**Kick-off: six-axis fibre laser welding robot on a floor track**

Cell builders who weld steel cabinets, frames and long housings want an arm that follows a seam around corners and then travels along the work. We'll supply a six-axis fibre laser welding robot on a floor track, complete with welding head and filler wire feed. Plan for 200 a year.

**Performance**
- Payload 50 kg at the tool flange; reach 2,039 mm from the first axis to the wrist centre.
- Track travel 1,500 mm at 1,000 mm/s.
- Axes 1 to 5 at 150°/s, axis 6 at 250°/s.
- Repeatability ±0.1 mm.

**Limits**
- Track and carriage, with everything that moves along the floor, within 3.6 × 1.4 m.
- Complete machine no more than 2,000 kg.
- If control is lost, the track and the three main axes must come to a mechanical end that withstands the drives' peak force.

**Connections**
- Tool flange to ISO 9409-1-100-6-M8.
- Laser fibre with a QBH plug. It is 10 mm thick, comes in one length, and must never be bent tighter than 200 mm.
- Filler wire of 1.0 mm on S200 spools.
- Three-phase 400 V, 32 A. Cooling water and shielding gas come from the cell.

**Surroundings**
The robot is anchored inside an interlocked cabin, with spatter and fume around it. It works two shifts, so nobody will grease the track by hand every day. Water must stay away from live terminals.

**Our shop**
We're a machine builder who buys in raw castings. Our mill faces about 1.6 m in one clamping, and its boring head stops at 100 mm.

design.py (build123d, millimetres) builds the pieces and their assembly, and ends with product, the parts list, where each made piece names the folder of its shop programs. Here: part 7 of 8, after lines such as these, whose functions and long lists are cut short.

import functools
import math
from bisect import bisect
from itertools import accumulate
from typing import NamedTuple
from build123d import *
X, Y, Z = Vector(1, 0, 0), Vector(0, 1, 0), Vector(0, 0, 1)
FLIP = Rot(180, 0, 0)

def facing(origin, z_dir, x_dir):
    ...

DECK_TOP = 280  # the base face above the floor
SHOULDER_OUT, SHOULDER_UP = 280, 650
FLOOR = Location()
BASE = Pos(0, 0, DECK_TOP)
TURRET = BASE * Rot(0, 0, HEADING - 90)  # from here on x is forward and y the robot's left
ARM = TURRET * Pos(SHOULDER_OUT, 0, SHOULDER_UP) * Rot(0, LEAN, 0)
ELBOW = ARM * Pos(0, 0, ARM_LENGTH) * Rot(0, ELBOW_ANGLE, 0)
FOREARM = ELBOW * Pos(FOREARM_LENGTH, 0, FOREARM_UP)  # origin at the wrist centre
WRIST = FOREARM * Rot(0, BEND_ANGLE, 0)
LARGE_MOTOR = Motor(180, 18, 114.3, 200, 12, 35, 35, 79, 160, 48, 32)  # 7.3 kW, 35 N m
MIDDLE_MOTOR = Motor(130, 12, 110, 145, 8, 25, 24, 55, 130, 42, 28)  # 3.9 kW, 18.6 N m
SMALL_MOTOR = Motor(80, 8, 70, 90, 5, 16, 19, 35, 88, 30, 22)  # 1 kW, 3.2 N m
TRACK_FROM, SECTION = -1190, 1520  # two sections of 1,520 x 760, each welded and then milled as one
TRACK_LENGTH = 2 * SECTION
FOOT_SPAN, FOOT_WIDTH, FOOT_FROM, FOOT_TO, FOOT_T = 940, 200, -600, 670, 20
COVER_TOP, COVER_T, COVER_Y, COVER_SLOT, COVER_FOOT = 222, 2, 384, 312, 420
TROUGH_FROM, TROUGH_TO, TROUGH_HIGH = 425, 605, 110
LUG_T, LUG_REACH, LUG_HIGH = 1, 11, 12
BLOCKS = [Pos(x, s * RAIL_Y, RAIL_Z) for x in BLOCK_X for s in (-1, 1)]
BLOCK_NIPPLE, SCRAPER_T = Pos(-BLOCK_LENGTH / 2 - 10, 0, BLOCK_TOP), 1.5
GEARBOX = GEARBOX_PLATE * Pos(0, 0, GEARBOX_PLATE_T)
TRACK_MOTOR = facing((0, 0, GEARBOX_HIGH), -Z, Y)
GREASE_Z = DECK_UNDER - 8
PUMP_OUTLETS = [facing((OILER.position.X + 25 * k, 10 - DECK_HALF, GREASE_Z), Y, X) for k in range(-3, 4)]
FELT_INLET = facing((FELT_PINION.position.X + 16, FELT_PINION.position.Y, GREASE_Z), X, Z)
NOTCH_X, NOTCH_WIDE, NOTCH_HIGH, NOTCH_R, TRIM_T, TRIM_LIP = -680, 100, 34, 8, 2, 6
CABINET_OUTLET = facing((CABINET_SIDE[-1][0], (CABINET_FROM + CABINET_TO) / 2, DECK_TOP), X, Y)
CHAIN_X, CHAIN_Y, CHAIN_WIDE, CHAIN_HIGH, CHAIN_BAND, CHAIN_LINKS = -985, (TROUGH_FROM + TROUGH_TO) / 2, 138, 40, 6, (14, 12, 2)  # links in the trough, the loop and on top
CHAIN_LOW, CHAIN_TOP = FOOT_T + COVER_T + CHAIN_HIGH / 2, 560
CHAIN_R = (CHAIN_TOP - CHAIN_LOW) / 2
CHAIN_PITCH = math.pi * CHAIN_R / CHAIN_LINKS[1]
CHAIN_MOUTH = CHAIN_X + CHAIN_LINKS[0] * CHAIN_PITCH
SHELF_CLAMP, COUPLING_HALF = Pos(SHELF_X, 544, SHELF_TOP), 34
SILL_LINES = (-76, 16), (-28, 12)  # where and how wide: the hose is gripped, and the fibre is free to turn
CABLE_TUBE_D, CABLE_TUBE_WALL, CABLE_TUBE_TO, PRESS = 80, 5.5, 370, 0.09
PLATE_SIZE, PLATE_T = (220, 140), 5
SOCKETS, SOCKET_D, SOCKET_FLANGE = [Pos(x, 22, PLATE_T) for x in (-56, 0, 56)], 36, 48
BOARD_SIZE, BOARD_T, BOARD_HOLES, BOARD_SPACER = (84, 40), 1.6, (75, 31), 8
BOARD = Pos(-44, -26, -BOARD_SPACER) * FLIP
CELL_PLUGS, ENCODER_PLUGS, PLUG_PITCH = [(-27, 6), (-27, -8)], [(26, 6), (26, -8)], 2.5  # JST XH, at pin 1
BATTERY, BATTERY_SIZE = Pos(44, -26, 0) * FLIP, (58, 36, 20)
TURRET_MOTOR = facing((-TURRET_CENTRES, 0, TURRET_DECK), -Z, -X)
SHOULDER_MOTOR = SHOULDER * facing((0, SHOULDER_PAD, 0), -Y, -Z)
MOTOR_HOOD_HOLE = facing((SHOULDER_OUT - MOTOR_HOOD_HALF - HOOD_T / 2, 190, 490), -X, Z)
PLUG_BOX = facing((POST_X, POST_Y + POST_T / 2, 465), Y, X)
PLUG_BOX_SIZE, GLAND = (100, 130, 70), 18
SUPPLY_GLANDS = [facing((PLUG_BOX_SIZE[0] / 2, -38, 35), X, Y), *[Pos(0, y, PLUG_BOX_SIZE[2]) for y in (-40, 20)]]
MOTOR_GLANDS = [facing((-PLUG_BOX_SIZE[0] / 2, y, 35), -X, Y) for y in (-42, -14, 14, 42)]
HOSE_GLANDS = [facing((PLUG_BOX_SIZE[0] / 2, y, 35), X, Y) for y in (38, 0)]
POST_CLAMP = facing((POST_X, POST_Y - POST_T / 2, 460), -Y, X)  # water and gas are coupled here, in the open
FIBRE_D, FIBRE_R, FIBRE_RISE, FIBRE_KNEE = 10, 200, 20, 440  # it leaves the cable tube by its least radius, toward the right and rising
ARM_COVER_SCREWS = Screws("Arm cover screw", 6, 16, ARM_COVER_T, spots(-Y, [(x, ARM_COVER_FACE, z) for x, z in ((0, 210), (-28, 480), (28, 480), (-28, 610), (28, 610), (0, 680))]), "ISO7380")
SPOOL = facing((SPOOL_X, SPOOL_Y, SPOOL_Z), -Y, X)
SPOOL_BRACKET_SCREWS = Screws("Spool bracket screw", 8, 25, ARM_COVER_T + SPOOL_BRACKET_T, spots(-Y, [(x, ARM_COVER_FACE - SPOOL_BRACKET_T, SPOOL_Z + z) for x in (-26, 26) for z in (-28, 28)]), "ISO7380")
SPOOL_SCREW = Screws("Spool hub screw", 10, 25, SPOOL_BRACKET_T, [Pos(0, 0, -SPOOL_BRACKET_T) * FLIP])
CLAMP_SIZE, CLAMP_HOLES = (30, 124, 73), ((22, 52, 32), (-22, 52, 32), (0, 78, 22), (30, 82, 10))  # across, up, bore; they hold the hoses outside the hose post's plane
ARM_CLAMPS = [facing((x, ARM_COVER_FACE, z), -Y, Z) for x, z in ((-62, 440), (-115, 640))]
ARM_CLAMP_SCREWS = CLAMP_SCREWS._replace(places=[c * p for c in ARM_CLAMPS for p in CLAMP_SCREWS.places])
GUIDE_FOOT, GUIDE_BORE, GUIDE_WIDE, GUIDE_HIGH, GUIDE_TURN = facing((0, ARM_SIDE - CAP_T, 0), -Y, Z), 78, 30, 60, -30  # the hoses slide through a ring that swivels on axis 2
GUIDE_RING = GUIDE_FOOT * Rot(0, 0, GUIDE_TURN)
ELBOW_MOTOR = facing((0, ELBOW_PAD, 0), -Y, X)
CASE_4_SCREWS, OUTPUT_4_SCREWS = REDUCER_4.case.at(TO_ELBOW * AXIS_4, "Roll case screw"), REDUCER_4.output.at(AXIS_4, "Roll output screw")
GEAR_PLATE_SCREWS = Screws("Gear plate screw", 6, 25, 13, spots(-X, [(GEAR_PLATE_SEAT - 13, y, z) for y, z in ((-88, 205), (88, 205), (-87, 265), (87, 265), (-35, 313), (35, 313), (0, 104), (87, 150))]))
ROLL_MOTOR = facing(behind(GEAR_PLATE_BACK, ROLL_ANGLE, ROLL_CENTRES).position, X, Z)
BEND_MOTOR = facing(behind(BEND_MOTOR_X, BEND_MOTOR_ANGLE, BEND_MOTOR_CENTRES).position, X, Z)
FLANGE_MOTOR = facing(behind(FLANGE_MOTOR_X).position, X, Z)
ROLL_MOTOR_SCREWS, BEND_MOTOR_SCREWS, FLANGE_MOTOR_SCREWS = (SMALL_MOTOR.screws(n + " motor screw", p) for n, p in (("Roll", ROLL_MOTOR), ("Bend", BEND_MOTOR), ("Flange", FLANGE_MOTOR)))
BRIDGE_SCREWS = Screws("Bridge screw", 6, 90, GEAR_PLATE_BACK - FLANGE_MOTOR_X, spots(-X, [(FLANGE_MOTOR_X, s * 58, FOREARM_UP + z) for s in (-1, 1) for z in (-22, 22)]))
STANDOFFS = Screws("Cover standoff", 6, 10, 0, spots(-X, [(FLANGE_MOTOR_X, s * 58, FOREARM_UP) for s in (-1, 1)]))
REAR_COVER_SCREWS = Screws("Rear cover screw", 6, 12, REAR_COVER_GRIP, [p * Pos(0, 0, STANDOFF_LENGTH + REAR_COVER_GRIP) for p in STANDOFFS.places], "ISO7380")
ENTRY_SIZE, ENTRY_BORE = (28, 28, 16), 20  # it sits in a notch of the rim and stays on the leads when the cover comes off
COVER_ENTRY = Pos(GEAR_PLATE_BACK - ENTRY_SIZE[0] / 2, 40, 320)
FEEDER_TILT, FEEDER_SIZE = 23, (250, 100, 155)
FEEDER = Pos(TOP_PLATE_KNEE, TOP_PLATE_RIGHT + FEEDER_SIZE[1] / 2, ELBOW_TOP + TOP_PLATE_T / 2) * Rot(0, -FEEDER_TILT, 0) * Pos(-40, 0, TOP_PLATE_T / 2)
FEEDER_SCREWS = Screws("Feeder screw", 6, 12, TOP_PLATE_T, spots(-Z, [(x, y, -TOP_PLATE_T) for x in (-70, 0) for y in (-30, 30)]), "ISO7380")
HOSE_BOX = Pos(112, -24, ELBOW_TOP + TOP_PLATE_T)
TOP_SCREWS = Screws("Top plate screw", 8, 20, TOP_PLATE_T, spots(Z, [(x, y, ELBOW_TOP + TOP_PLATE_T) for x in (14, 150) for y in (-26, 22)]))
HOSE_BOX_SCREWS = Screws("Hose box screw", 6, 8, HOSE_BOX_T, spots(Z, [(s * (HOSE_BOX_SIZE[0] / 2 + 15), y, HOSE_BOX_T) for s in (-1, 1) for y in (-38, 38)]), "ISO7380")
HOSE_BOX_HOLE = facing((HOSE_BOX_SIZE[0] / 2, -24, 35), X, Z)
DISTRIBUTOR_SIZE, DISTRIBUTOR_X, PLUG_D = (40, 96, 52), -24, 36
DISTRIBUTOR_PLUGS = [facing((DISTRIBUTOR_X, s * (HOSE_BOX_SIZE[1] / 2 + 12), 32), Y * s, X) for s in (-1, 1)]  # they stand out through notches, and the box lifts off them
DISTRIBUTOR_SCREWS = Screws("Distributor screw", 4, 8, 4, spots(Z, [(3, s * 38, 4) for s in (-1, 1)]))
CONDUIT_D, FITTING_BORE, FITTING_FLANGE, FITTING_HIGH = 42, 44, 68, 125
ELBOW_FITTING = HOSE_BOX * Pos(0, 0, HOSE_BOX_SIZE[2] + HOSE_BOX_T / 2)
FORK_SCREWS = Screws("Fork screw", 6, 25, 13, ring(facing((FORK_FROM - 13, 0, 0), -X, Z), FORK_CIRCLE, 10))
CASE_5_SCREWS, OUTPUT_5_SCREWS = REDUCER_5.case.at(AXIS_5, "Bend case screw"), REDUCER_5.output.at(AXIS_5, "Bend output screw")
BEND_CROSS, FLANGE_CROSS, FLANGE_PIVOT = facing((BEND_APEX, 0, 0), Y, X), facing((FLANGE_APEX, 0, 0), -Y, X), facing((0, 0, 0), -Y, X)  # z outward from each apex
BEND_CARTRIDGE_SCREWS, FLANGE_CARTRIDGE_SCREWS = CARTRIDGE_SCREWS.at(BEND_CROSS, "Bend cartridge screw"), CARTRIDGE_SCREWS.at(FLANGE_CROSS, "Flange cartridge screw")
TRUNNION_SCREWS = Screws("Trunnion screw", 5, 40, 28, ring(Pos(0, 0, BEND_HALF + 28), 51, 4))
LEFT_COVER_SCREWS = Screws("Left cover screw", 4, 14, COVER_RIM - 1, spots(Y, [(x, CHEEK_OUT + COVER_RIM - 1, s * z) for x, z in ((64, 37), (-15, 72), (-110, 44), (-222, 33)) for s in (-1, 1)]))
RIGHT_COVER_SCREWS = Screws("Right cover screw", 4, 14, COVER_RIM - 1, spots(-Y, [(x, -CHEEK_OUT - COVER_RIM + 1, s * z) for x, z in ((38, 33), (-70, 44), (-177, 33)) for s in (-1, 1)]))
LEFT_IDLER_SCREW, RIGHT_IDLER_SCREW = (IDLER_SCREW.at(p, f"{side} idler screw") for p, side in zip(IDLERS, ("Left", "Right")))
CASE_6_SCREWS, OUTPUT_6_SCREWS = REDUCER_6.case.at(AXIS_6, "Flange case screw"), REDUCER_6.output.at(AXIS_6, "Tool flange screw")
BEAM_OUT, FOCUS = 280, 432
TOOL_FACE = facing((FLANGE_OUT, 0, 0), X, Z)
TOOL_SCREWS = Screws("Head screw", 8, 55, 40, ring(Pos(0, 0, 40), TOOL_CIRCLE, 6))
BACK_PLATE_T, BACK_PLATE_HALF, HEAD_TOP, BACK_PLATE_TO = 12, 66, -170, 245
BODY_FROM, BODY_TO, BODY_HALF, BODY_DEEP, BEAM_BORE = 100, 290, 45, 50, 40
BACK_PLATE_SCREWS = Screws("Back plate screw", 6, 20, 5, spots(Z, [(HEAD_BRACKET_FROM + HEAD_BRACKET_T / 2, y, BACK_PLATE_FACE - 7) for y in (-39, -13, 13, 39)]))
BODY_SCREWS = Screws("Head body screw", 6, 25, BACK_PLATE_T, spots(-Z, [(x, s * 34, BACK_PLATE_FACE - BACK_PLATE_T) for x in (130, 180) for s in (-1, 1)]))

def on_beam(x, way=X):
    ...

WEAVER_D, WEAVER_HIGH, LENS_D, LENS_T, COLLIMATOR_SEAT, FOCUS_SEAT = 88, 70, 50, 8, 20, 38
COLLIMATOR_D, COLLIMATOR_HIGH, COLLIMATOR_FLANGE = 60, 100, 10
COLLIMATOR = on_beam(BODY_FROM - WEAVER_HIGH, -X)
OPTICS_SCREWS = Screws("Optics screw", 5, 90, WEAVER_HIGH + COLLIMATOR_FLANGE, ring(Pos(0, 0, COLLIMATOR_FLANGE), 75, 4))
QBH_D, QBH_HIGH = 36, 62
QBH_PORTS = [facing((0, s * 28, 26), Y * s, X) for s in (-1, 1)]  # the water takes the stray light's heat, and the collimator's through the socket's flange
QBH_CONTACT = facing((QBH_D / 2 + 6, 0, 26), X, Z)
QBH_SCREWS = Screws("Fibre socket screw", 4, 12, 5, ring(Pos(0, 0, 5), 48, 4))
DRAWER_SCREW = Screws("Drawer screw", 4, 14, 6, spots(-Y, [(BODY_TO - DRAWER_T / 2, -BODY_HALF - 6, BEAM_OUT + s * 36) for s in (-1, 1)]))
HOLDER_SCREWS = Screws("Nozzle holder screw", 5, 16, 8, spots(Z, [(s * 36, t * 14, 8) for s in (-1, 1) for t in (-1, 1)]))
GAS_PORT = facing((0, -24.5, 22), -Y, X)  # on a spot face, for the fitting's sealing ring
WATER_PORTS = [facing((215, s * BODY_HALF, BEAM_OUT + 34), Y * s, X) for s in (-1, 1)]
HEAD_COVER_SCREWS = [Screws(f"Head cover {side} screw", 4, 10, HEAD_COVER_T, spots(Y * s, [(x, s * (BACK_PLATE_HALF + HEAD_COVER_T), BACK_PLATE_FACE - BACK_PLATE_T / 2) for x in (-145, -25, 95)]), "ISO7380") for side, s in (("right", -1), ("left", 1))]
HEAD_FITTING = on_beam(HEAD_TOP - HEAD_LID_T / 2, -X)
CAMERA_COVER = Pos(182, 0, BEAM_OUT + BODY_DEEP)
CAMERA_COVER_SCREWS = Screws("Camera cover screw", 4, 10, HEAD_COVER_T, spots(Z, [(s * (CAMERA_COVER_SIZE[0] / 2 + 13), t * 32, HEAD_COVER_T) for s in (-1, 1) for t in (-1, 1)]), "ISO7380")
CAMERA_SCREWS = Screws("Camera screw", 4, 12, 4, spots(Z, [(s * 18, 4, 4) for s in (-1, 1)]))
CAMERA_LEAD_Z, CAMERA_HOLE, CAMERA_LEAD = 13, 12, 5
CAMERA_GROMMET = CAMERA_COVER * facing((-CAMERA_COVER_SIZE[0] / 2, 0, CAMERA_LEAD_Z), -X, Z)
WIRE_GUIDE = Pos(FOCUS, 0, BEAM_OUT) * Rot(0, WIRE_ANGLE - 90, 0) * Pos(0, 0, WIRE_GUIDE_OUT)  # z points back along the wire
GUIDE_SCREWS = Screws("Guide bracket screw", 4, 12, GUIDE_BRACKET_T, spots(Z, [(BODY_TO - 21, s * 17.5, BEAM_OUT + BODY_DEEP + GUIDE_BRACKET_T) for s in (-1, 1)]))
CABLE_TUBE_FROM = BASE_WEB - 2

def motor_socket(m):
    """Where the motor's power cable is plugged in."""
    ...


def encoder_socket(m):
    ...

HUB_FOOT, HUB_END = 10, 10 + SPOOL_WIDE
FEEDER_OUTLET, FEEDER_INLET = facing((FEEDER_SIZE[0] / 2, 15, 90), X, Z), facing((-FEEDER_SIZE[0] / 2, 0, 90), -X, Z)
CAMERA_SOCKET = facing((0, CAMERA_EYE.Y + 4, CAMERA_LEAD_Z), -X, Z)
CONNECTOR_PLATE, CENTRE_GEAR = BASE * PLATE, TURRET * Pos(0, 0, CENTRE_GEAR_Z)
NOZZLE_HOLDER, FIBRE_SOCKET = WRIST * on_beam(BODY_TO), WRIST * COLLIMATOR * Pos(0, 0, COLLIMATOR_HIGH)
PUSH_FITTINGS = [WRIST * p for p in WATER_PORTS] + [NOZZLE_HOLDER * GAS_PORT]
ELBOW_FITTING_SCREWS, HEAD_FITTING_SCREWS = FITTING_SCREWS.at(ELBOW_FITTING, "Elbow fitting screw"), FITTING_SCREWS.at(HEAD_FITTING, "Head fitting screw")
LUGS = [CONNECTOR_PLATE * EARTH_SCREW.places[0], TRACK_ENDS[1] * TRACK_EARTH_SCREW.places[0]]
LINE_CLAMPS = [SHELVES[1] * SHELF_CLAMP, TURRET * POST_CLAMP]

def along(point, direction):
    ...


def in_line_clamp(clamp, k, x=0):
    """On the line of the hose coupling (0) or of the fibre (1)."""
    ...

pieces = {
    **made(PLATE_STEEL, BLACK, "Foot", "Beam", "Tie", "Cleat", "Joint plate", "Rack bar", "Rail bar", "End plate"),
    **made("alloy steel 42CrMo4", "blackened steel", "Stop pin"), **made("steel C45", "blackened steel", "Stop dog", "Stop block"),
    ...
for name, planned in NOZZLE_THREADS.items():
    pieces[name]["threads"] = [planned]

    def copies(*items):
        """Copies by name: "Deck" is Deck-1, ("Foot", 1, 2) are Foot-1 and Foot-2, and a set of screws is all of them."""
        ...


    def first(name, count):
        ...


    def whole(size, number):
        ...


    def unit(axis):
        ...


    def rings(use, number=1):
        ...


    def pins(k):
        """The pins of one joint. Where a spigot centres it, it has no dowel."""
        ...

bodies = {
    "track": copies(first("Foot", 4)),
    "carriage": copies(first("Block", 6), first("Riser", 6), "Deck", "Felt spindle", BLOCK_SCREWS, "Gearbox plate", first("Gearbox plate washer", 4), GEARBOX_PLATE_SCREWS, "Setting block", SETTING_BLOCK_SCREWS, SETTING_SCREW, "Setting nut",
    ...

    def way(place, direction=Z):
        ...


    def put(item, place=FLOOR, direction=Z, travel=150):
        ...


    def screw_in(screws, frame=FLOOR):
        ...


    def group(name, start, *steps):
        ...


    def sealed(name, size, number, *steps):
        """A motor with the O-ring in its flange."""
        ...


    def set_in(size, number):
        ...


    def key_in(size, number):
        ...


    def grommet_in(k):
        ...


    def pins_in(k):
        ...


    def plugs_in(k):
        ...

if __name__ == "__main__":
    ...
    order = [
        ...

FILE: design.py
        group("wrist", "Fork", put(("Shaft bush", 3), FOREARM, -X), pins_in(2), *plugs_in(3), put("@tube shaft", FOREARM, -X), put("@bend cartridge", FOREARM, Y, 80), screw_in(BEND_CARTRIDGE_SCREWS, FOREARM), put("@flange cartridge", FOREARM, -Y, 80), screw_in(FLANGE_CARTRIDGE_SCREWS, FOREARM),
              group("bend body", "Bend body", *plugs_in(5)), put("@bend body", WRIST, X), put("@bend reducer", FOREARM, Y, 60), screw_in(CASE_5_SCREWS, FOREARM), screw_in(OUTPUT_5_SCREWS, WRIST), put("@trunnion", FOREARM, -Y, 80), screw_in(TRUNNION_SCREWS, WRIST * FLANGE_PIVOT),
              put("@flange reducer", WRIST, X, 130), screw_in(CASE_6_SCREWS, WRIST), put("Tool flange", WRIST, X, 30), screw_in(OUTPUT_6_SCREWS, WRIST),
              key_in("Small", 9), put("@left belt", FOREARM, Y, 40), put("@right belt", FOREARM, -Y, 40),
              put(["Idler hub", "Idler roller"], FOREARM, Y, 30), screw_in(LEFT_IDLER_SCREW, FOREARM), put([("Idler hub", 2), ("Idler roller", 2)], FOREARM, -Y, 30), screw_in(RIGHT_IDLER_SCREW, FOREARM),
              put("Left cover", FOREARM, Y, 40), screw_in(LEFT_COVER_SCREWS, FOREARM), put("Right cover", FOREARM, -Y, 40), screw_in(RIGHT_COVER_SCREWS, FOREARM),
              group("forearm", "Forearm", put("Forearm seal", FOREARM, X, 15)), put("@forearm", FOREARM, -X, 850), screw_in(FORK_SCREWS, FOREARM), put("Roll O-ring", FOREARM, -X, 560), put(unit("Roll"), FOREARM, -X, 560), screw_in(OUTPUT_4_SCREWS, FOREARM)),
        put("@wrist", FOREARM, X, 560), *[put((CASE_4_SCREWS.name, k + 1), FOREARM, X, CASE_4_SCREWS.length + 2) for k in range(len(CASE_4_SCREWS.places))],
        group("roll gear", "Roll gear", put("Roll gear O-ring", ELBOW, X, 12)),  # it goes on from the front, so that its ring passes no key
        group("roll tube", "Roll tube", key_in("Large", 3), put("@roll gear", ELBOW, X, 450), set_in("Large", 3), key_in("Large", 4), put(rings("Roll tube"), ELBOW, -X, 20)),
        put("@roll tube", ELBOW, -X, 520), put("Gasket", ELBOW, -X), put("Gear plate", ELBOW, -X), screw_in(GEAR_PLATE_SCREWS, ELBOW),
        put(rings("Rear"), ELBOW, -X, 60), key_in("Large", 1), put("Tube pulley", ELBOW, -X, 60), set_in("Middle", 2), put(rings("Thrust", 2), ELBOW, -X, 30), key_in("Small", 7), put("Coupling", ELBOW, -X, 40), set_in("Small", 10), {"put": copies("Rear belt"), "in_place": "wound"},
        put("Motor bridge", ELBOW, -X), screw_in(BRIDGE_SCREWS, ELBOW), put(whole("Small", 3), ELBOW, -X, 60), screw_in(FLANGE_MOTOR_SCREWS, ELBOW),  # the bridge is centred on the coupling before it is tightened
        group("bend motor", whole("Small", 2), put("Motor pulley", ELBOW, X, 40), set_in("Middle", 3)), put("@bend motor", ELBOW, -X, 220), screw_in(BEND_MOTOR_SCREWS, ELBOW),
        sealed("roll motor", "Small", 1, put("Roll pinion", ELBOW, X, 40), set_in("Middle", 4)), put("@roll motor", ELBOW, -X, 260), screw_in(ROLL_MOTOR_SCREWS, ELBOW),
        screw_in(STANDOFFS, ELBOW), put("Cover grommet", ELBOW, Z, 30), put("Rear cover", ELBOW, -X, 240), screw_in(REAR_COVER_SCREWS, ELBOW),

        group("top plate", "Top plate", put(["Feeder", "Feeder window", first("Feeder knob", 2), "Feeder outlet"], ELBOW * FEEDER), screw_in(FEEDER_SCREWS, ELBOW * FEEDER)), put("@top plate", ELBOW), screw_in(TOP_SCREWS, ELBOW),
        put("Distributor", ELBOW), screw_in(DISTRIBUTOR_SCREWS, ELBOW * HOSE_BOX),
        group("hose box", "Hose box", grommet_in(2), put("Conduit fitting", ELBOW), screw_in(ELBOW_FITTING_SCREWS, ELBOW), put(first("Fitting nut", 4), ELBOW, -Z, 10)), put("@hose box", ELBOW), screw_in(HOSE_BOX_SCREWS, ELBOW),
        put("Arm cover", ARM, -Y), screw_in(ARM_COVER_SCREWS, ARM), put(first("Hose clamp", 2), ARM, -Y), put(first("Hose clamp cap", 2), ARM, -Y), screw_in(ARM_CLAMP_SCREWS, ARM),
        group("spool bracket", "Spool bracket", put(["Spool spindle", "Spool hub"], ARM, -Y), screw_in(SPOOL_SCREW, ARM * SPOOL)), put("@spool bracket", ARM, -Y), screw_in(SPOOL_BRACKET_SCREWS, ARM),
        put(["Spool", "Wire coil"], ARM, -Y), put("Spool nut", ARM, -Y, 30),

        group("collimator", "Collimator tube", put("Collimating lens", WRIST, X, 30), put(("Lens O-ring", 2), WRIST, X, 30), put("Lens ring", WRIST, X, 30), put("Fibre socket", WRIST, -X, 30), screw_in(QBH_SCREWS, FIBRE_SOCKET)),
        group("drawer", "Drawer", put("Cover glass", WRIST, -X, 20), put("Glass seal", WRIST, -X, 20)),
        group("optics", "Head body", pins_in(4), pins_in(5), put("Focus lens", WRIST, -X, 50), put("Lens O-ring", WRIST, -X, 50), put("Focus spacer", WRIST, -X, 50), put("Weaving unit", WRIST, -X), put("@collimator", WRIST, -X), screw_in(OPTICS_SCREWS, WRIST * COLLIMATOR),
              put("Nozzle holder", WRIST, X), screw_in(HOLDER_SCREWS, NOZZLE_HOLDER), put("Nozzle", WRIST, X, 30), put("@drawer", WRIST, -Y), screw_in(DRAWER_SCREW, WRIST),
              *[put(("Push fitting", k + 1), p, Z, 15) for k, p in enumerate(PUSH_FITTINGS)], put("Camera", WRIST), screw_in(CAMERA_SCREWS, WRIST * CAMERA_COVER), put("Camera cover", WRIST), put("Camera grommet", WRIST, -X, 10),
              screw_in(CAMERA_COVER_SCREWS, WRIST * CAMERA_COVER), put("Guide bracket", WRIST), screw_in(GUIDE_SCREWS, WRIST), {**put("Wire guide", WRIST * WIRE_GUIDE, -Z, 16)}, put("Wire guide nut", WRIST * WIRE_GUIDE, Z, 15)),
        group("head cover", "Head cover", put("Head lid", WRIST, -X), put(("Conduit fitting", 2), WRIST, -X), screw_in(HEAD_FITTING_SCREWS, WRIST), put(("Fitting nut", 5, 6, 7, 8), WRIST, X, 10)),
        group("head", "Head bracket", pins_in(3), put("Back plate", WRIST), screw_in(BACK_PLATE_SCREWS, WRIST), put("@optics", WRIST), screw_in(BODY_SCREWS, WRIST), put("@head cover", WRIST, Z, 140), *[screw_in(s, WRIST) for s in HEAD_COVER_SCREWS]),
        group("adapter", "Adapter", put("Tool dowel", WRIST, X, 45)), put("@adapter", WRIST, X, 50), put("@head", WRIST, X, 50), screw_in(TOOL_SCREWS, WRIST * TOOL_FACE),
    ]

    def joined(kind, *pairs):
        return [[*copies(a, b), kind] for a, b in pairs]

    def seated(use, shaft, housing, number=1):
        return joined("press", ((f"{use} bearing inner", number), shaft), ((f"{use} bearing outer", number), housing))

    joins = [
        *joined("weld", *[((name, n), ("Beam", b)) for name in ("Tie", "Joint plate") for pair in ((1, 2), (3, 4)) for n in pair for b in pair]),  # MAG fillets
        *joined("weld", *[(("Cleat", k + 1), ("Beam", 2 * (k // 4 + 1) - k % 2)) for k in range(8)], *[((name, k), ("Beam", 2 * k - front)) for name, front in (("Rack bar", 1), ("Rail bar", 0)) for k in (1, 2)]),
        *joined("weld", ("Drive hood front", "Drive hood"), ("Drive hood back", "Drive hood"), ("Cabinet side", "Cabinet"), (("Cabinet side", 2), "Cabinet"),
                ("Motor hood front", "Motor hood"), ("Motor hood back", "Motor hood"), ("Head lid", "Head cover")),  # TIG corner seams, ground flush
        *joined("press", ("Cable tube", "Base"), ("Tube seal", "Turret"), ("Base dowel", "Deck"), ("Base diamond pin", "Deck"), ("Tool dowel", "Adapter"), ("End cap", "Flange reducer carrier")),
        *joined("press", *[((part, k), "Tube shaft") for part in ("Shaft bush", "Bush seal") for k in (1, 2)], ("Forearm seal", "Forearm"), ("Glass seal", "Drawer")),
        *joined("press", (("Shaft bush", 3), "Fork"), ("Gear seal", "Elbow housing"), *[(("Cross seal", k + 1), housing) for k, housing in enumerate(("Cartridge", ("Cartridge", 2), "Trunnion"))]),
        *joined("press", *[(("Stop pin", k + 1), link) for k, link in enumerate(["Turret"] * 3 + ["Elbow housing"] * 2)], *[(("Joint dowel", k), ("Joint plate", 2)) for k in (1, 2)]),
        *joined("press", *[(pin, part) for k, part in enumerate(("Elbow housing", "Fork", "Head bracket", "Head body", "Head body", "Bend reducer carrier", "Flange reducer carrier"), 1) for pin in pins(k)]),
        *joined("press", *[(part, "Feeder") for part in ("Feeder knob", ("Feeder knob", 2), "Feeder outlet")]), *joined("glue", ("Feeder window", "Feeder")),  # these come fitted to the bought feeder
        *joined("press", ("Edge ring", "Cable tube"), (("Edge ring", 2), "Cable tube"), ("Cover grommet", "Rear cover")),
        *joined("clamp", *[(("Edge trim", k + 1), cover) for k, cover in enumerate(("Drive hood back", "Cabinet side", ("Cabinet side", 2), "Cabinet"))]),
        *seated("Roll tube", "Roll tube", "Gear plate"), *seated("Front", "Tube shaft", "Fork"),
        *joined("press", ("Rear bearing inner", "Tube shaft"), ("Trunnion bearing inner", "Trunnion"), ("Input bearing inner", "Flange reducer hub"),
                *[(("Cross bearing inner", k + 1), ("Cross shaft", k // 2 + 1)) for k in range(6)]),  # their outer rings slide in their seats
    ]

    def marks(legs):
        return [(name, (frame * (p if isinstance(p, Location) else Pos(p))).position) for name, frame, *points in legs for p in points]

    def cable(d, finish, *legs, radius=0):
        """A cable laid along corners, which are rounded. Each leg is a body, its frame and its corners."""
        corners = marks(legs)
        runs = [(b - a).normalized() for (_, a), (_, b) in zip(corners, corners[1:])]
        points = [(*corners[0], runs[0])]
        for (name, p), before, after in zip(corners[1:], runs, runs[1:]):
            t = (radius or 3.1 * d) * math.tan(math.radians(before.get_angle(after) / 2))
            points += [(name, p - before * t, before), (name, p + after * t, after)] if t > 0.5 else [(name, p, after)]
        return {"d": d, "finish": finish, "through": [[name, list(p), list(w)] for name, p, w in (*points, (*corners[-1], runs[-1]))]}

    def hose(d, finish, *legs):
        """A hose that hangs free through points. A place among them also sets its way, along z."""
        points, held = marks(legs), [isinstance(p, Location) and way(frame * p) for _, frame, *points in legs for p in points]
        free = lambda k: list(((points[k][1] - points[k - 1][1]).normalized() + (points[k + 1][1] - points[k][1]).normalized()).normalized())
        return {"d": d, "finish": finish, "through": [[name, list(p), held[k] or free(k)] for k, (name, p) in enumerate(points)]}

    def out(place, *lengths):
        return [place * Pos(0, 0, n) for n in lengths]

    def arched(point, direction):
        """A place on the conduit, with x pointing out of the arch."""
        return facing(point, direction, Vector(direction).cross(Y))

    def tie(name, frame, place, d, beside=0):
        """A cable tie round a hose, and round a liner beside it."""
        loop = [place * Rot(0, 0, 90 * k) * facing((d / 2 + 1.5 + beside * (k % 4 == 0), 0, 0), Y, X) for k in range(5)]
        return hose(3, NYLON, (name, frame, *loop))

    def spliced(first_stretch, *stretches):
        return {**first_stretch, "through": [p for c in (first_stretch, *stretches) for p in c["through"]]}

    def in_chain(d, finish, y):
        """From the controller along the trough to the chain's fixed end, where it is tied, and round the loop."""
        return hose(d, finish, ("track", FLOOR, *[along((x, y, FOOT_T + COVER_T + d / 2), -X) for x in (TRACK_FROM + TRACK_LENGTH, CHAIN_MOUTH + 300)], along((CHAIN_MOUTH, y, CHAIN_LOW), -X)),
                    ("carriage", FLOOR, along((CHAIN_X, y, CHAIN_LOW), -X), along((CHAIN_X - CHAIN_R, y, CHAIN_LOW + CHAIN_R), Z)))

    def chain_line(d, y, lane, *rest):
        """Through the chain, down to the deck, and under the cabinet's rim to the corners that follow."""
        x = NOTCH_X + lane
        return spliced(in_chain(d, RUBBER, y), cable(d, RUBBER, ("carriage", FLOOR, (CHAIN_X, y, CHAIN_TOP), (x, y, CHAIN_TOP), (x, y, DECK_TOP + d / 2), *rest)))

    def to_base(d, y, lane, outlet_lane, k, turn):
        across, z, socket = CABINET_OUTLET.position.Y + outlet_lane, DECK_TOP + d / 2, (CONNECTOR_PLATE * SOCKETS[2 - k] * Pos(0, 0, 62)).position
        return chain_line(d, y, lane, (NOTCH_X + lane, across, z), (turn[0], across, z), (*turn, socket.Z), (socket.X, turn[1], socket.Z), socket)

    def to_track_motor(d, y, lane, rise, socket):
        place = GEARBOX * TRACK_MOTOR * socket
        return chain_line(d, y, lane, (NOTCH_X + lane, rise, DECK_TOP + d / 2), *out(place, rise - place.position.Y, 0))

    def lap(x, low, lane):
        """Once round the base's floor, which gives a line the length to twist, and up into its lane of the cable tube."""
        corners = (x, COIL_BACK), (-COIL, COIL_BACK), (-COIL, -COIL), (COIL, -COIL), (COIL, lane[1]), lane
        return [*[(*p, low) for p in corners], (*lane, CABLE_TUBE_FROM + 40)]

    def up_the_tube(d, k, low, lane, top, knee, gland, reach):
        """From its socket round the base's floor, and up the cable tube to the plug box."""
        socket, end = SOCKETS[2 - k], PLUG_BOX * SUPPLY_GLANDS[gland]
        x, last = -socket.position.X, (end * Pos(0, 0, reach)).position
        over = [(top[0], last.Y, knee)] if gland else []
        return cable(d, RUBBER, ("carriage", CONNECTOR_PLATE, *out(socket, -14, -50)), ("carriage", BASE, (x, 208 + low / 2, low), *lap(x, low, lane)),
                     ("turret", TURRET, (*top, CABLE_TUBE_TO - 20), (*top, knee), *over, *out(end, reach, GLAND)), radius=3 * d)

    def water_and_gas(d, lane, top):
        """From the coupling on the carriage through the entry block and the cable tube, and under the motors' leads to the coupling on the hose post."""
        x, low, post = SILL_LINES[0][0], d / 2, in_line_clamp(POST_CLAMP, 0)
        return cable(d, RUBBER, ("carriage", FLOOR, *out(in_line_clamp(LINE_CLAMPS[0], 0), COUPLING_HALF, 120)), ("carriage", BASE, (-180, 430, 220), (-180, 430, low), (x, 430, low), *lap(x, low, lane)),
                     ("turret", TURRET, (*top, CABLE_TUBE_TO - 20), (*top, 432), (-40, -112, 402), (-390, -112, 398), *out(post, -150, -COUPLING_HALF)), radius=3 * d)

    def fibre_to_arm():
        """From the carriage's clamp through the entry block, up the middle of the cable tube, out through the eye and round axis 2 to the arm's upper clamp."""
        shelf, low = in_line_clamp(LINE_CLAMPS[0], 1), SILL_LINES[1][1] / 2
        return cable(FIBRE_D, YELLOW, ("carriage", FLOOR, *out(shelf, -COUPLING_HALF, 80)), ("carriage", BASE, (-50, shelf.position.Y, low), (3, -8, low)),
                     ("turret", TURRET, (0, 0, FIBRE_KNEE), Pos(0, 0, FIBRE_KNEE) * Rot(-FIBRE_RISE, 0, 0) * Pos(0, -430, 0), (430, -410, 620)),
                     ("lower arm", ARM, (120, -385, 290), *out(in_clamp(ARM_CLAMPS[1], 3)[0], -120, 0)), radius=FIBRE_R)

    def to_shelf(d, finish, y, k, end):
        return spliced(in_chain(d, finish, y), hose(d, finish, ("carriage", FLOOR, *[along((CHAIN_X + links * CHAIN_PITCH, y, CHAIN_TOP), X) for links in (0, CHAIN_LINKS[2])], in_line_clamp(LINE_CLAMPS[0], k, end))))

    def grease_line(k, block, lane=None):
        """Clipped under the deck, from an outlet of the dispenser to a block."""
        start, end = PUMP_OUTLETS[k].position, (BLOCKS[block] * BLOCK_NIPPLE).position
        corners = [(start.X, lane), (end.X, lane)] if lane else [(start.X, end.Y)]
        return cable(4, NYLON, ("carriage", FLOOR, start, *[(*p, GREASE_Z) for p in (*corners, (end.X, end.Y))], end))

    def turret_lead(d, k, back, motor, socket, *corners):
        return cable(d, RUBBER, ("turret", TURRET, *out(PLUG_BOX * MOTOR_GLANDS[k], GLAND, back), *corners, *out(motor * socket, 3.2 * d, 0)))

    def in_clamp(clamp, k):
        return [clamp * facing((s * CLAMP_SIZE[0] / 2, *CLAMP_HOLES[k][:2]), X, Y) for s in (-1, 1)]

    def up_the_arm(d, finish, k, start, low, rising, high):
        """From the hose post through the ring on axis 2, so that the shoulder doesn't change its length, and through both clamps to the elbow."""
        ring_place = GUIDE_RING * Pos(0, 0, GUIDE_HIGH) * facing((0, *RING_SPOTS[k]), X, Y)
        clamps = [p for clamp in ARM_CLAMPS for p in in_clamp(clamp, k)]
        return hose(d, finish, ("turret", TURRET, start, *low), ("hose guide", ARM, ring_place), ("lower arm", ARM, *rising, *clamps, *high[:1]), ("elbow", ELBOW, *high[1:]))

    def wrist_leads(motor, side, power, encoder):
        """From the sleeve in the rear cover to a motor's two angled plugs."""
        plugs = [motor * s * Pos(0, 0, -drop) * facing((0, 0, 0), Y * side, Z) for s, drop in ((motor_socket(SMALL_MOTOR), 5), (encoder_socket(SMALL_MOTOR), 4))]
        return [cable(d, RUBBER, ("elbow", ELBOW, SLEEVE_END + (*spot, 0), Vector(SLEEVE_END.X + spot[0], SLEEVE_END.Y + spot[1], z), *corners, *out(plug, reach, 8)))
                for d, (reach, spot, z, *corners), plug in zip((6, 4), (power, encoder), plugs)]

    def in_head(d, finish, y, z, *corners):
        return cable(d, finish, ("head", WRIST, (HEAD_TOP, y, BEAM_OUT + z), (HEAD_TOP + 18, y, BEAM_OUT + z), *corners))

    def cell_lead(x, y, finish):
        """From one pole of a cell to its pin on the battery board."""
        top = BATTERY_SIZE[2]
        return cable(1.4, finish, ("carriage", CONNECTOR_PLATE, *out(BATTERY * Pos(-20, y, 0), top, top + 12), *out(BOARD * Pos(x, y, 0), top + 12 - BOARD_SPACER, BOARD_T + 2)))

    def backup_lead(x, y, contact):
        """Two cores from the battery board to the encoders' contacts in the signal socket."""
        return cable(2.4, RUBBER, ("carriage", CONNECTOR_PLATE, *out(BOARD * Pos(x, y + PLUG_PITCH / 2, 0), BOARD_T + 2, 18), *out(SOCKETS[1] * Pos(contact), -PLATE_T - BOARD_SPACER - 18, -14)))

    RUBBER, GREY, WHITE, BLUE, YELLOW, EARTH, NYLON = "black rubber", "#7c7f80 plastic", "#ececea plastic", "#2f62b8 plastic", "#e3c422 plastic", "#8fb52e plastic", "#1c1d1f plastic"
    SLEEVE_END, BARREL, COIL, COIL_BACK = COVER_ENTRY.position - (0, 0, ENTRY_SIZE[2] / 2), Pos(LUG_REACH, 0, 0), 190, 115
    RING_SPOTS = [(17, -6), (-17, -6), (0, 23)]
    RIGHT_PLUG, LEFT_PLUG, BOX_INLET = (HOSE_BOX * p for p in (*DISTRIBUTOR_PLUGS, HOSE_BOX_HOLE * FLIP))
    ARCH = [arched((85, 5, 785), (2, 5, 20)), arched((131, 29, 895), (12, 2, 15)), arched((215, 30, 960), (20, -2, 9)), arched((425, -55, 1015), (11, -6, 3)), arched((650, -70, 995), (16, 5, -9))]  # the conduit's slack
    DROP = [arched((-470, -5, 365), (11, 2, -14)), arched((-385, 0, 299), (18, 0, -8)), HEAD_FITTING * Pos(0, 0, FITTING_HIGH) * FLIP]
    TURRET_TIES = [along((-20, -278, 458), (1, 0, 0.15)), along((70, -280, 477), (1, 0, 0.3)), along((150, -282, 515), (1, 0, 0.7))]
    ARM_TIES = [along((4, -284, 150), (-0.2, 0, 1)), along((-16, -284, 225), (-0.3, 0, 1)), along((-40, -284, 300), (-0.33, 0, 1))]
    LINER = Pos(CONDUIT_D / 2 + 3, 0, 0)  # the wire's liner is tied along the conduit's back
    ELBOW_PLUG, hole = ELBOW_MOTOR * motor_socket(MIDDLE_MOTOR), MOTOR_HOOD_HOLE.position
    SOCKET_PORTS = [COLLIMATOR * Pos(0, 0, COLLIMATOR_HIGH) * p for p in (*QBH_PORTS, QBH_CONTACT)]
    # The floor controller takes 3 x 400 V through a 32 A breaker and a residual-current device: 22 kVA at most, 5 kW on average. It holds the seven servo drivers, the
    # 24 V 10 A rail, and the two-channel stop circuit with its buttons and door switches, which opens the drivers' contactor, drops all brakes and shuts the laser's beam switch.
    #   Fibre interlock (24 V 20 mA, two channels): the seating contacts of the QBH socket, in series with the break wire in the fibre's armour, are hard-wired to the laser's
    #   safety relay, by two leads of their own in the head and four cores in conduit, distributor, black hose and signal line. If either channel opens, the laser's supply is cut.
    #   Motors 1 and 2 (25 A, 63 A peak): drivers 1 and 2, by the first power line (ETFE cores of 6 mm2) and socket 3 to the plug box, both rated 70 A.
    #   Motors 3 (13.5 A, 35 A) and 4 to 6 (3 A, 9 A): drivers 3 to 6, by the second power line (2.5 and 0.75 mm2) and socket 1, and on in the two black hoses.
    #   Each power line has an earth core. Each motor's lead earths its frame, and so the link that carries it; connector plate and track have earth screws of their own.
    #   Track motor (13.5 A, 35 A): driver 7, by a lead of its own (2.5 mm2). Brakes: 24 V, 0.4 to 1 A, one output each, on two cores of each motor's lead.
    #   Encoders: 5 V 0.2 A and a serial pair each, from their drivers, by the signal line and socket 2, where the battery board adds 3.6 V
    #   through diodes and 100 ohms. The track's encoder has its own lead, and its cell in the controller. The grease dispenser runs on its own cell.
    #   Feeder (24 V 2.5 A), weaving unit (24 V 1.3 A) and camera (24 V 0.2 A): the process I/O, by the signal line and the distributor.
    # The fibre is one length from the laser to the head and bears a radius of 200 mm. It is threaded first, in the middle of the cable tube, and enters the slit conduit above the elbow.
    #   Across axis 1 no line changes its length: the fibre twists over the 2,800 mm between its clamps (65 degrees a metre), and the other lines over 1,700 to 2,000 mm.
    #   Laid length against the longest straight span: fibre across axis 2, 1,280 against 970; across axis 3, 1,240 against 1,070; hoses across axis 2, 970 to 1,010 against 920 to 960.
    # The wrist's ranges are those of the bare arm. While the head is fitted, the controller holds the bend between 15 and 75 degrees downward, the flange within 60,
    #   and the roll within 45, or within 75 up to a bend of 45. The conduit's 1,365 mm then need 1,305 at the fibre's radius, and the head stays 90 mm from forearm and fork.
    cables = [
        to_base(22, 466, -5, -28, 0, (-340, 470)), to_base(12, 484, 16, -5, 1, (-368, 500)), to_base(18, 510, 35, 17, 2, (-398, 530)),  # first power line, signal line, second power line
        to_track_motor(12, 527, -38, 50, motor_socket(MIDDLE_MOTOR)), to_track_motor(8, 495, -24, 75, encoder_socket(MIDDLE_MOTOR)),
        up_the_tube(22, 0, 28, (-10, -19), (20, 2), 560, 0, 115), up_the_tube(12, 1, 65, (17, -14), (0, 22), 505, 1, 72), up_the_tube(18, 2, 49, (18, 11), (-19, 8), 445, 2, 74),
        to_shelf(16, RUBBER, 545, 0, -COUPLING_HALF), water_and_gas(16, (-19, 11), (-18, -14)),
        turret_lead(8, 0, 45, TURRET_MOTOR, encoder_socket(LARGE_MOTOR), (-335, -85, 507), (-335, -50, 589), (-335, 0, 589)),
        turret_lead(14, 1, 64, TURRET_MOTOR, motor_socket(LARGE_MOTOR), (-354, -120, 549), (-354, 0, 549)),
        turret_lead(8, 2, 45, SHOULDER_MOTOR, encoder_socket(LARGE_MOTOR), (-335, 130, 451), (-20, 130, 451), (110, hole.Y + 8, hole.Z), (200, hole.Y + 8, hole.Z), (SHOULDER_OUT, 244, hole.Z)),
        turret_lead(14, 3, 64, SHOULDER_MOTOR, motor_socket(LARGE_MOTOR), (-354, 112, 423), (-20, 112, 423), (110, hole.Y - 5, hole.Z), (195, hole.Y - 5, hole.Z)),
        up_the_arm(32, GREY, 0, in_line_clamp(POST_CLAMP, 0, COUPLING_HALF), TURRET_TIES, ARM_TIES,  # water and gas
                   [(-110, -300, 754), (13, -320, -4), (165, -255, 60), (290, -180, 135), (375, -140, 215), (385, -115, 310), (322, -72, 386), *out(BOX_INLET, -60, 15)]),
        up_the_arm(32, RUBBER, 1, PLUG_BOX * HOSE_GLANDS[0] * Pos(0, 0, GLAND), [(10, -246, 422), (175, -282, 490)], [(45, -282, 140), (-4, -282, 300)],  # wrist motors, feeder and head
                   [(-112, -264, 770), (-200, -275, 50), (-170, -290, 200), (-50, -280, 335), (62, -205, 392), *out(RIGHT_PLUG * FLIP, 0)]),
        up_the_arm(22, RUBBER, 2, PLUG_BOX * HOSE_GLANDS[1] * Pos(0, 0, GLAND), [(-10, -240, 470), (120, -255, 552), (205, -308, 598)], [(26, -311, 140), (-32, -311, 330)],  # elbow motor
                   [(-70, -325, 742), (120, -300, -25), (255, -170, 75), (280, -30, 75), (240, 110, 30), *out(ELBOW_PLUG * FLIP, -60, 0)]),
        cable(8, RUBBER, ("elbow", ELBOW, ELBOW_PLUG * Pos(-13, 0, 70), *out(ELBOW_MOTOR * encoder_socket(MIDDLE_MOTOR), 40, 0))),
        cable(20, RUBBER, ("elbow", ELBOW, *out(LEFT_PLUG * Pos(0, 4, 0), 0, 70), (-40, 120, 402), (SLEEVE_END.X, SLEEVE_END.Y, 402), SLEEVE_END)),
        *wrist_leads(ROLL_MOTOR, -1, (29, (2, -6), 288, (-248, -60, 288)), (34, (7, -1), 281, (-180, -20, 281), (-274, -60, 281), (-274, -80, 250))),
        *wrist_leads(BEND_MOTOR, 1, (36, (2, 6), 284, (-250, 66, 280), (-283, 75, 255)), (38, (-4, 6), 294, (-250, 52, 288), (-313, 76, 245))),
        *wrist_leads(FLANGE_MOTOR, 1, (34, (-6, -2), 292, (-250, 34, 288)), (46, (0, 0), 281, (-250, 46, 278), (-300, 48, 263.6))),
        cable(6, RUBBER, ("elbow", ELBOW, *out(LEFT_PLUG * Pos(0, -11, 0), 0, 40), (-10, 80, 430)), ("elbow", ELBOW * FEEDER, (160, 25, 25), (FEEDER_SIZE[0] / 2, 25, 25))),
        *[cable(6, finish, ("elbow", ELBOW, *out(BOX_INLET * Pos(x, y, 0), 15), HOSE_BOX * Pos(8 + x, y - 8, HOSE_BOX_HOLE.position.Z + x), ELBOW_FITTING * Pos(8 + x, y - 8, 10)))
          for finish, x, y in ((BLUE, -4, -4), (BLUE, -4, 4), (WHITE, 4, 0))],  # the three tubes pass the hose box without a joint
        cable(10, RUBBER, ("elbow", ELBOW, HOSE_BOX * Pos(-12, 6, DISTRIBUTOR_SIZE[2]), ELBOW_FITTING * Pos(-12, 6, 10))),  # the head's leads
        hose(CONDUIT_D, WHITE, ("elbow", ELBOW, *out(ELBOW_FITTING, 0, FITTING_HIGH), *ARCH), ("head", WRIST, *DROP, HEAD_FITTING * FLIP)),
        spliced(to_shelf(FIBRE_D, YELLOW, 568, 1, -COUPLING_HALF), fibre_to_arm(),
                hose(FIBRE_D, YELLOW, ("lower arm", ARM, in_clamp(ARM_CLAMPS[1], 3)[1]), ("elbow", ELBOW, (-196, -350, 30), (-220, -344, 250), (-80, -230, 480), (50, -60, 640), *ARCH),
                     ("head", WRIST, *DROP, COLLIMATOR * Pos(0, 0, COLLIMATOR_HIGH + QBH_HIGH) * FLIP))),
        in_head(6, BLUE, -12, -10, (-130, -52, 280), *out(SOCKET_PORTS[0], 24, 0)),  # the water cools the fibre socket, and then the head body
        cable(6, BLUE, ("head", WRIST, *out(SOCKET_PORTS[1], 0, 27), (60, 55, 314), (135, 55, 314), (172, 86, 314), *out(WATER_PORTS[1], 41, 18))),
        in_head(6, BLUE, -15, 4, (-112, -55, 300), (60, -55, 314), (135, -55, 314), (172, -86, 314), *out(WATER_PORTS[0], 41, 18)),
        *[in_head(3, RUBBER, 14, 4 + side, (-125, 12 + side, 318), *out(SOCKET_PORTS[2] * Pos(0, -side, 0), 16, 0)) for side in (-2, 2)],  # the fibre interlock, two cores for each channel
        in_head(6, WHITE, 11, -11, (-112, 55, 262), (135, 55, 262), (230, 68, BEAM_OUT), *out(on_beam(BODY_TO) * GAS_PORT, 42, 18)),
        in_head(4, RUBBER, -5, 15, (-112, -8, 338), *out(facing((BODY_FROM - WEAVER_HIGH / 2, 0, BEAM_OUT + WEAVER_D / 2), Z, X), 14, 0)),
        in_head(CAMERA_LEAD, RUBBER, 5, 15, (-108, 10, 343), (80, 10, 343), *out(CAMERA_GROMMET, 22, -12), *out(CAMERA_COVER * CAMERA_SOCKET, 14, 0)),
        hose(5, WHITE, ("lower arm", ARM, SPOOL * along((97, 0, HUB_END / 2), Y), (-125, -356, 560), (-205, -325, 690)), ("elbow", ELBOW, (-250, -245, 50), (-330, -180, 215), (-430, -100, 325), *out(FEEDER * FEEDER_INLET * FLIP, -30, 0))),  # wire liners
        hose(6, WHITE, ("elbow", ELBOW, *out(FEEDER * FEEDER_OUTLET, 50), (20, -25, 590), (52, -8, 710), *[p * LINER for p in ARCH]),
             ("head", WRIST, (-565, -45, 490), (-400, -10, 505), (-100, 0, 470), (160, 0, 455), *out(WIRE_GUIDE * FLIP, -14))),
        *[tie("elbow", ELBOW, p, CONDUIT_D, 6) for p in ARCH], *[tie("head", WRIST, p, CONDUIT_D) for p in DROP[:2]], *[tie("turret", TURRET, p, 32) for p in TURRET_TIES], *[tie("lower arm", ARM, p, 32) for p in ARM_TIES],
        grease_line(0, 0, -365), grease_line(1, 2, -345), grease_line(3, 1, 190), grease_line(4, 3, 210), grease_line(5, 5), grease_line(6, 4),
        cable(4, NYLON, ("carriage", FLOOR, PUMP_OUTLETS[2], (PUMP_OUTLETS[2].position.X, FELT_INLET.position.Y, GREASE_Z), FELT_INLET)),
        *[cell_lead(x, y + k * PLUG_PITCH, finish) for x, y in CELL_PLUGS for k, finish in enumerate(("#c0281e plastic", RUBBER))],
        *[backup_lead(*plug, contact) for plug, contact in zip(ENCODER_PLUGS, ((0, -11), (-10, -4)))],
        cable(4, EARTH, ("carriage", FLOOR, *out(CONNECTOR_PLATE * SOCKETS[2] * Pos(0, 13, 0), -14, -PLATE_T - 28), *out(LUGS[0] * BARREL, 28 - LUG_T, LUG_HIGH))),
        cable(5, EARTH, ("track", FLOOR, *out(LUGS[1] * BARREL, LUG_HIGH, 40), (LUGS[1].position.X + 40, TROUGH_FROM + 30, FOOT_T))),
    ]

    ABOUT_Y = facing((0, 0, 0), Y, X)
    product = {
        "name": "Six-axis fibre laser welding robot on a floor track",
        "yearly": 200,
        "pieces": pieces,
        "bodies": bodies,
        "joins": joins,
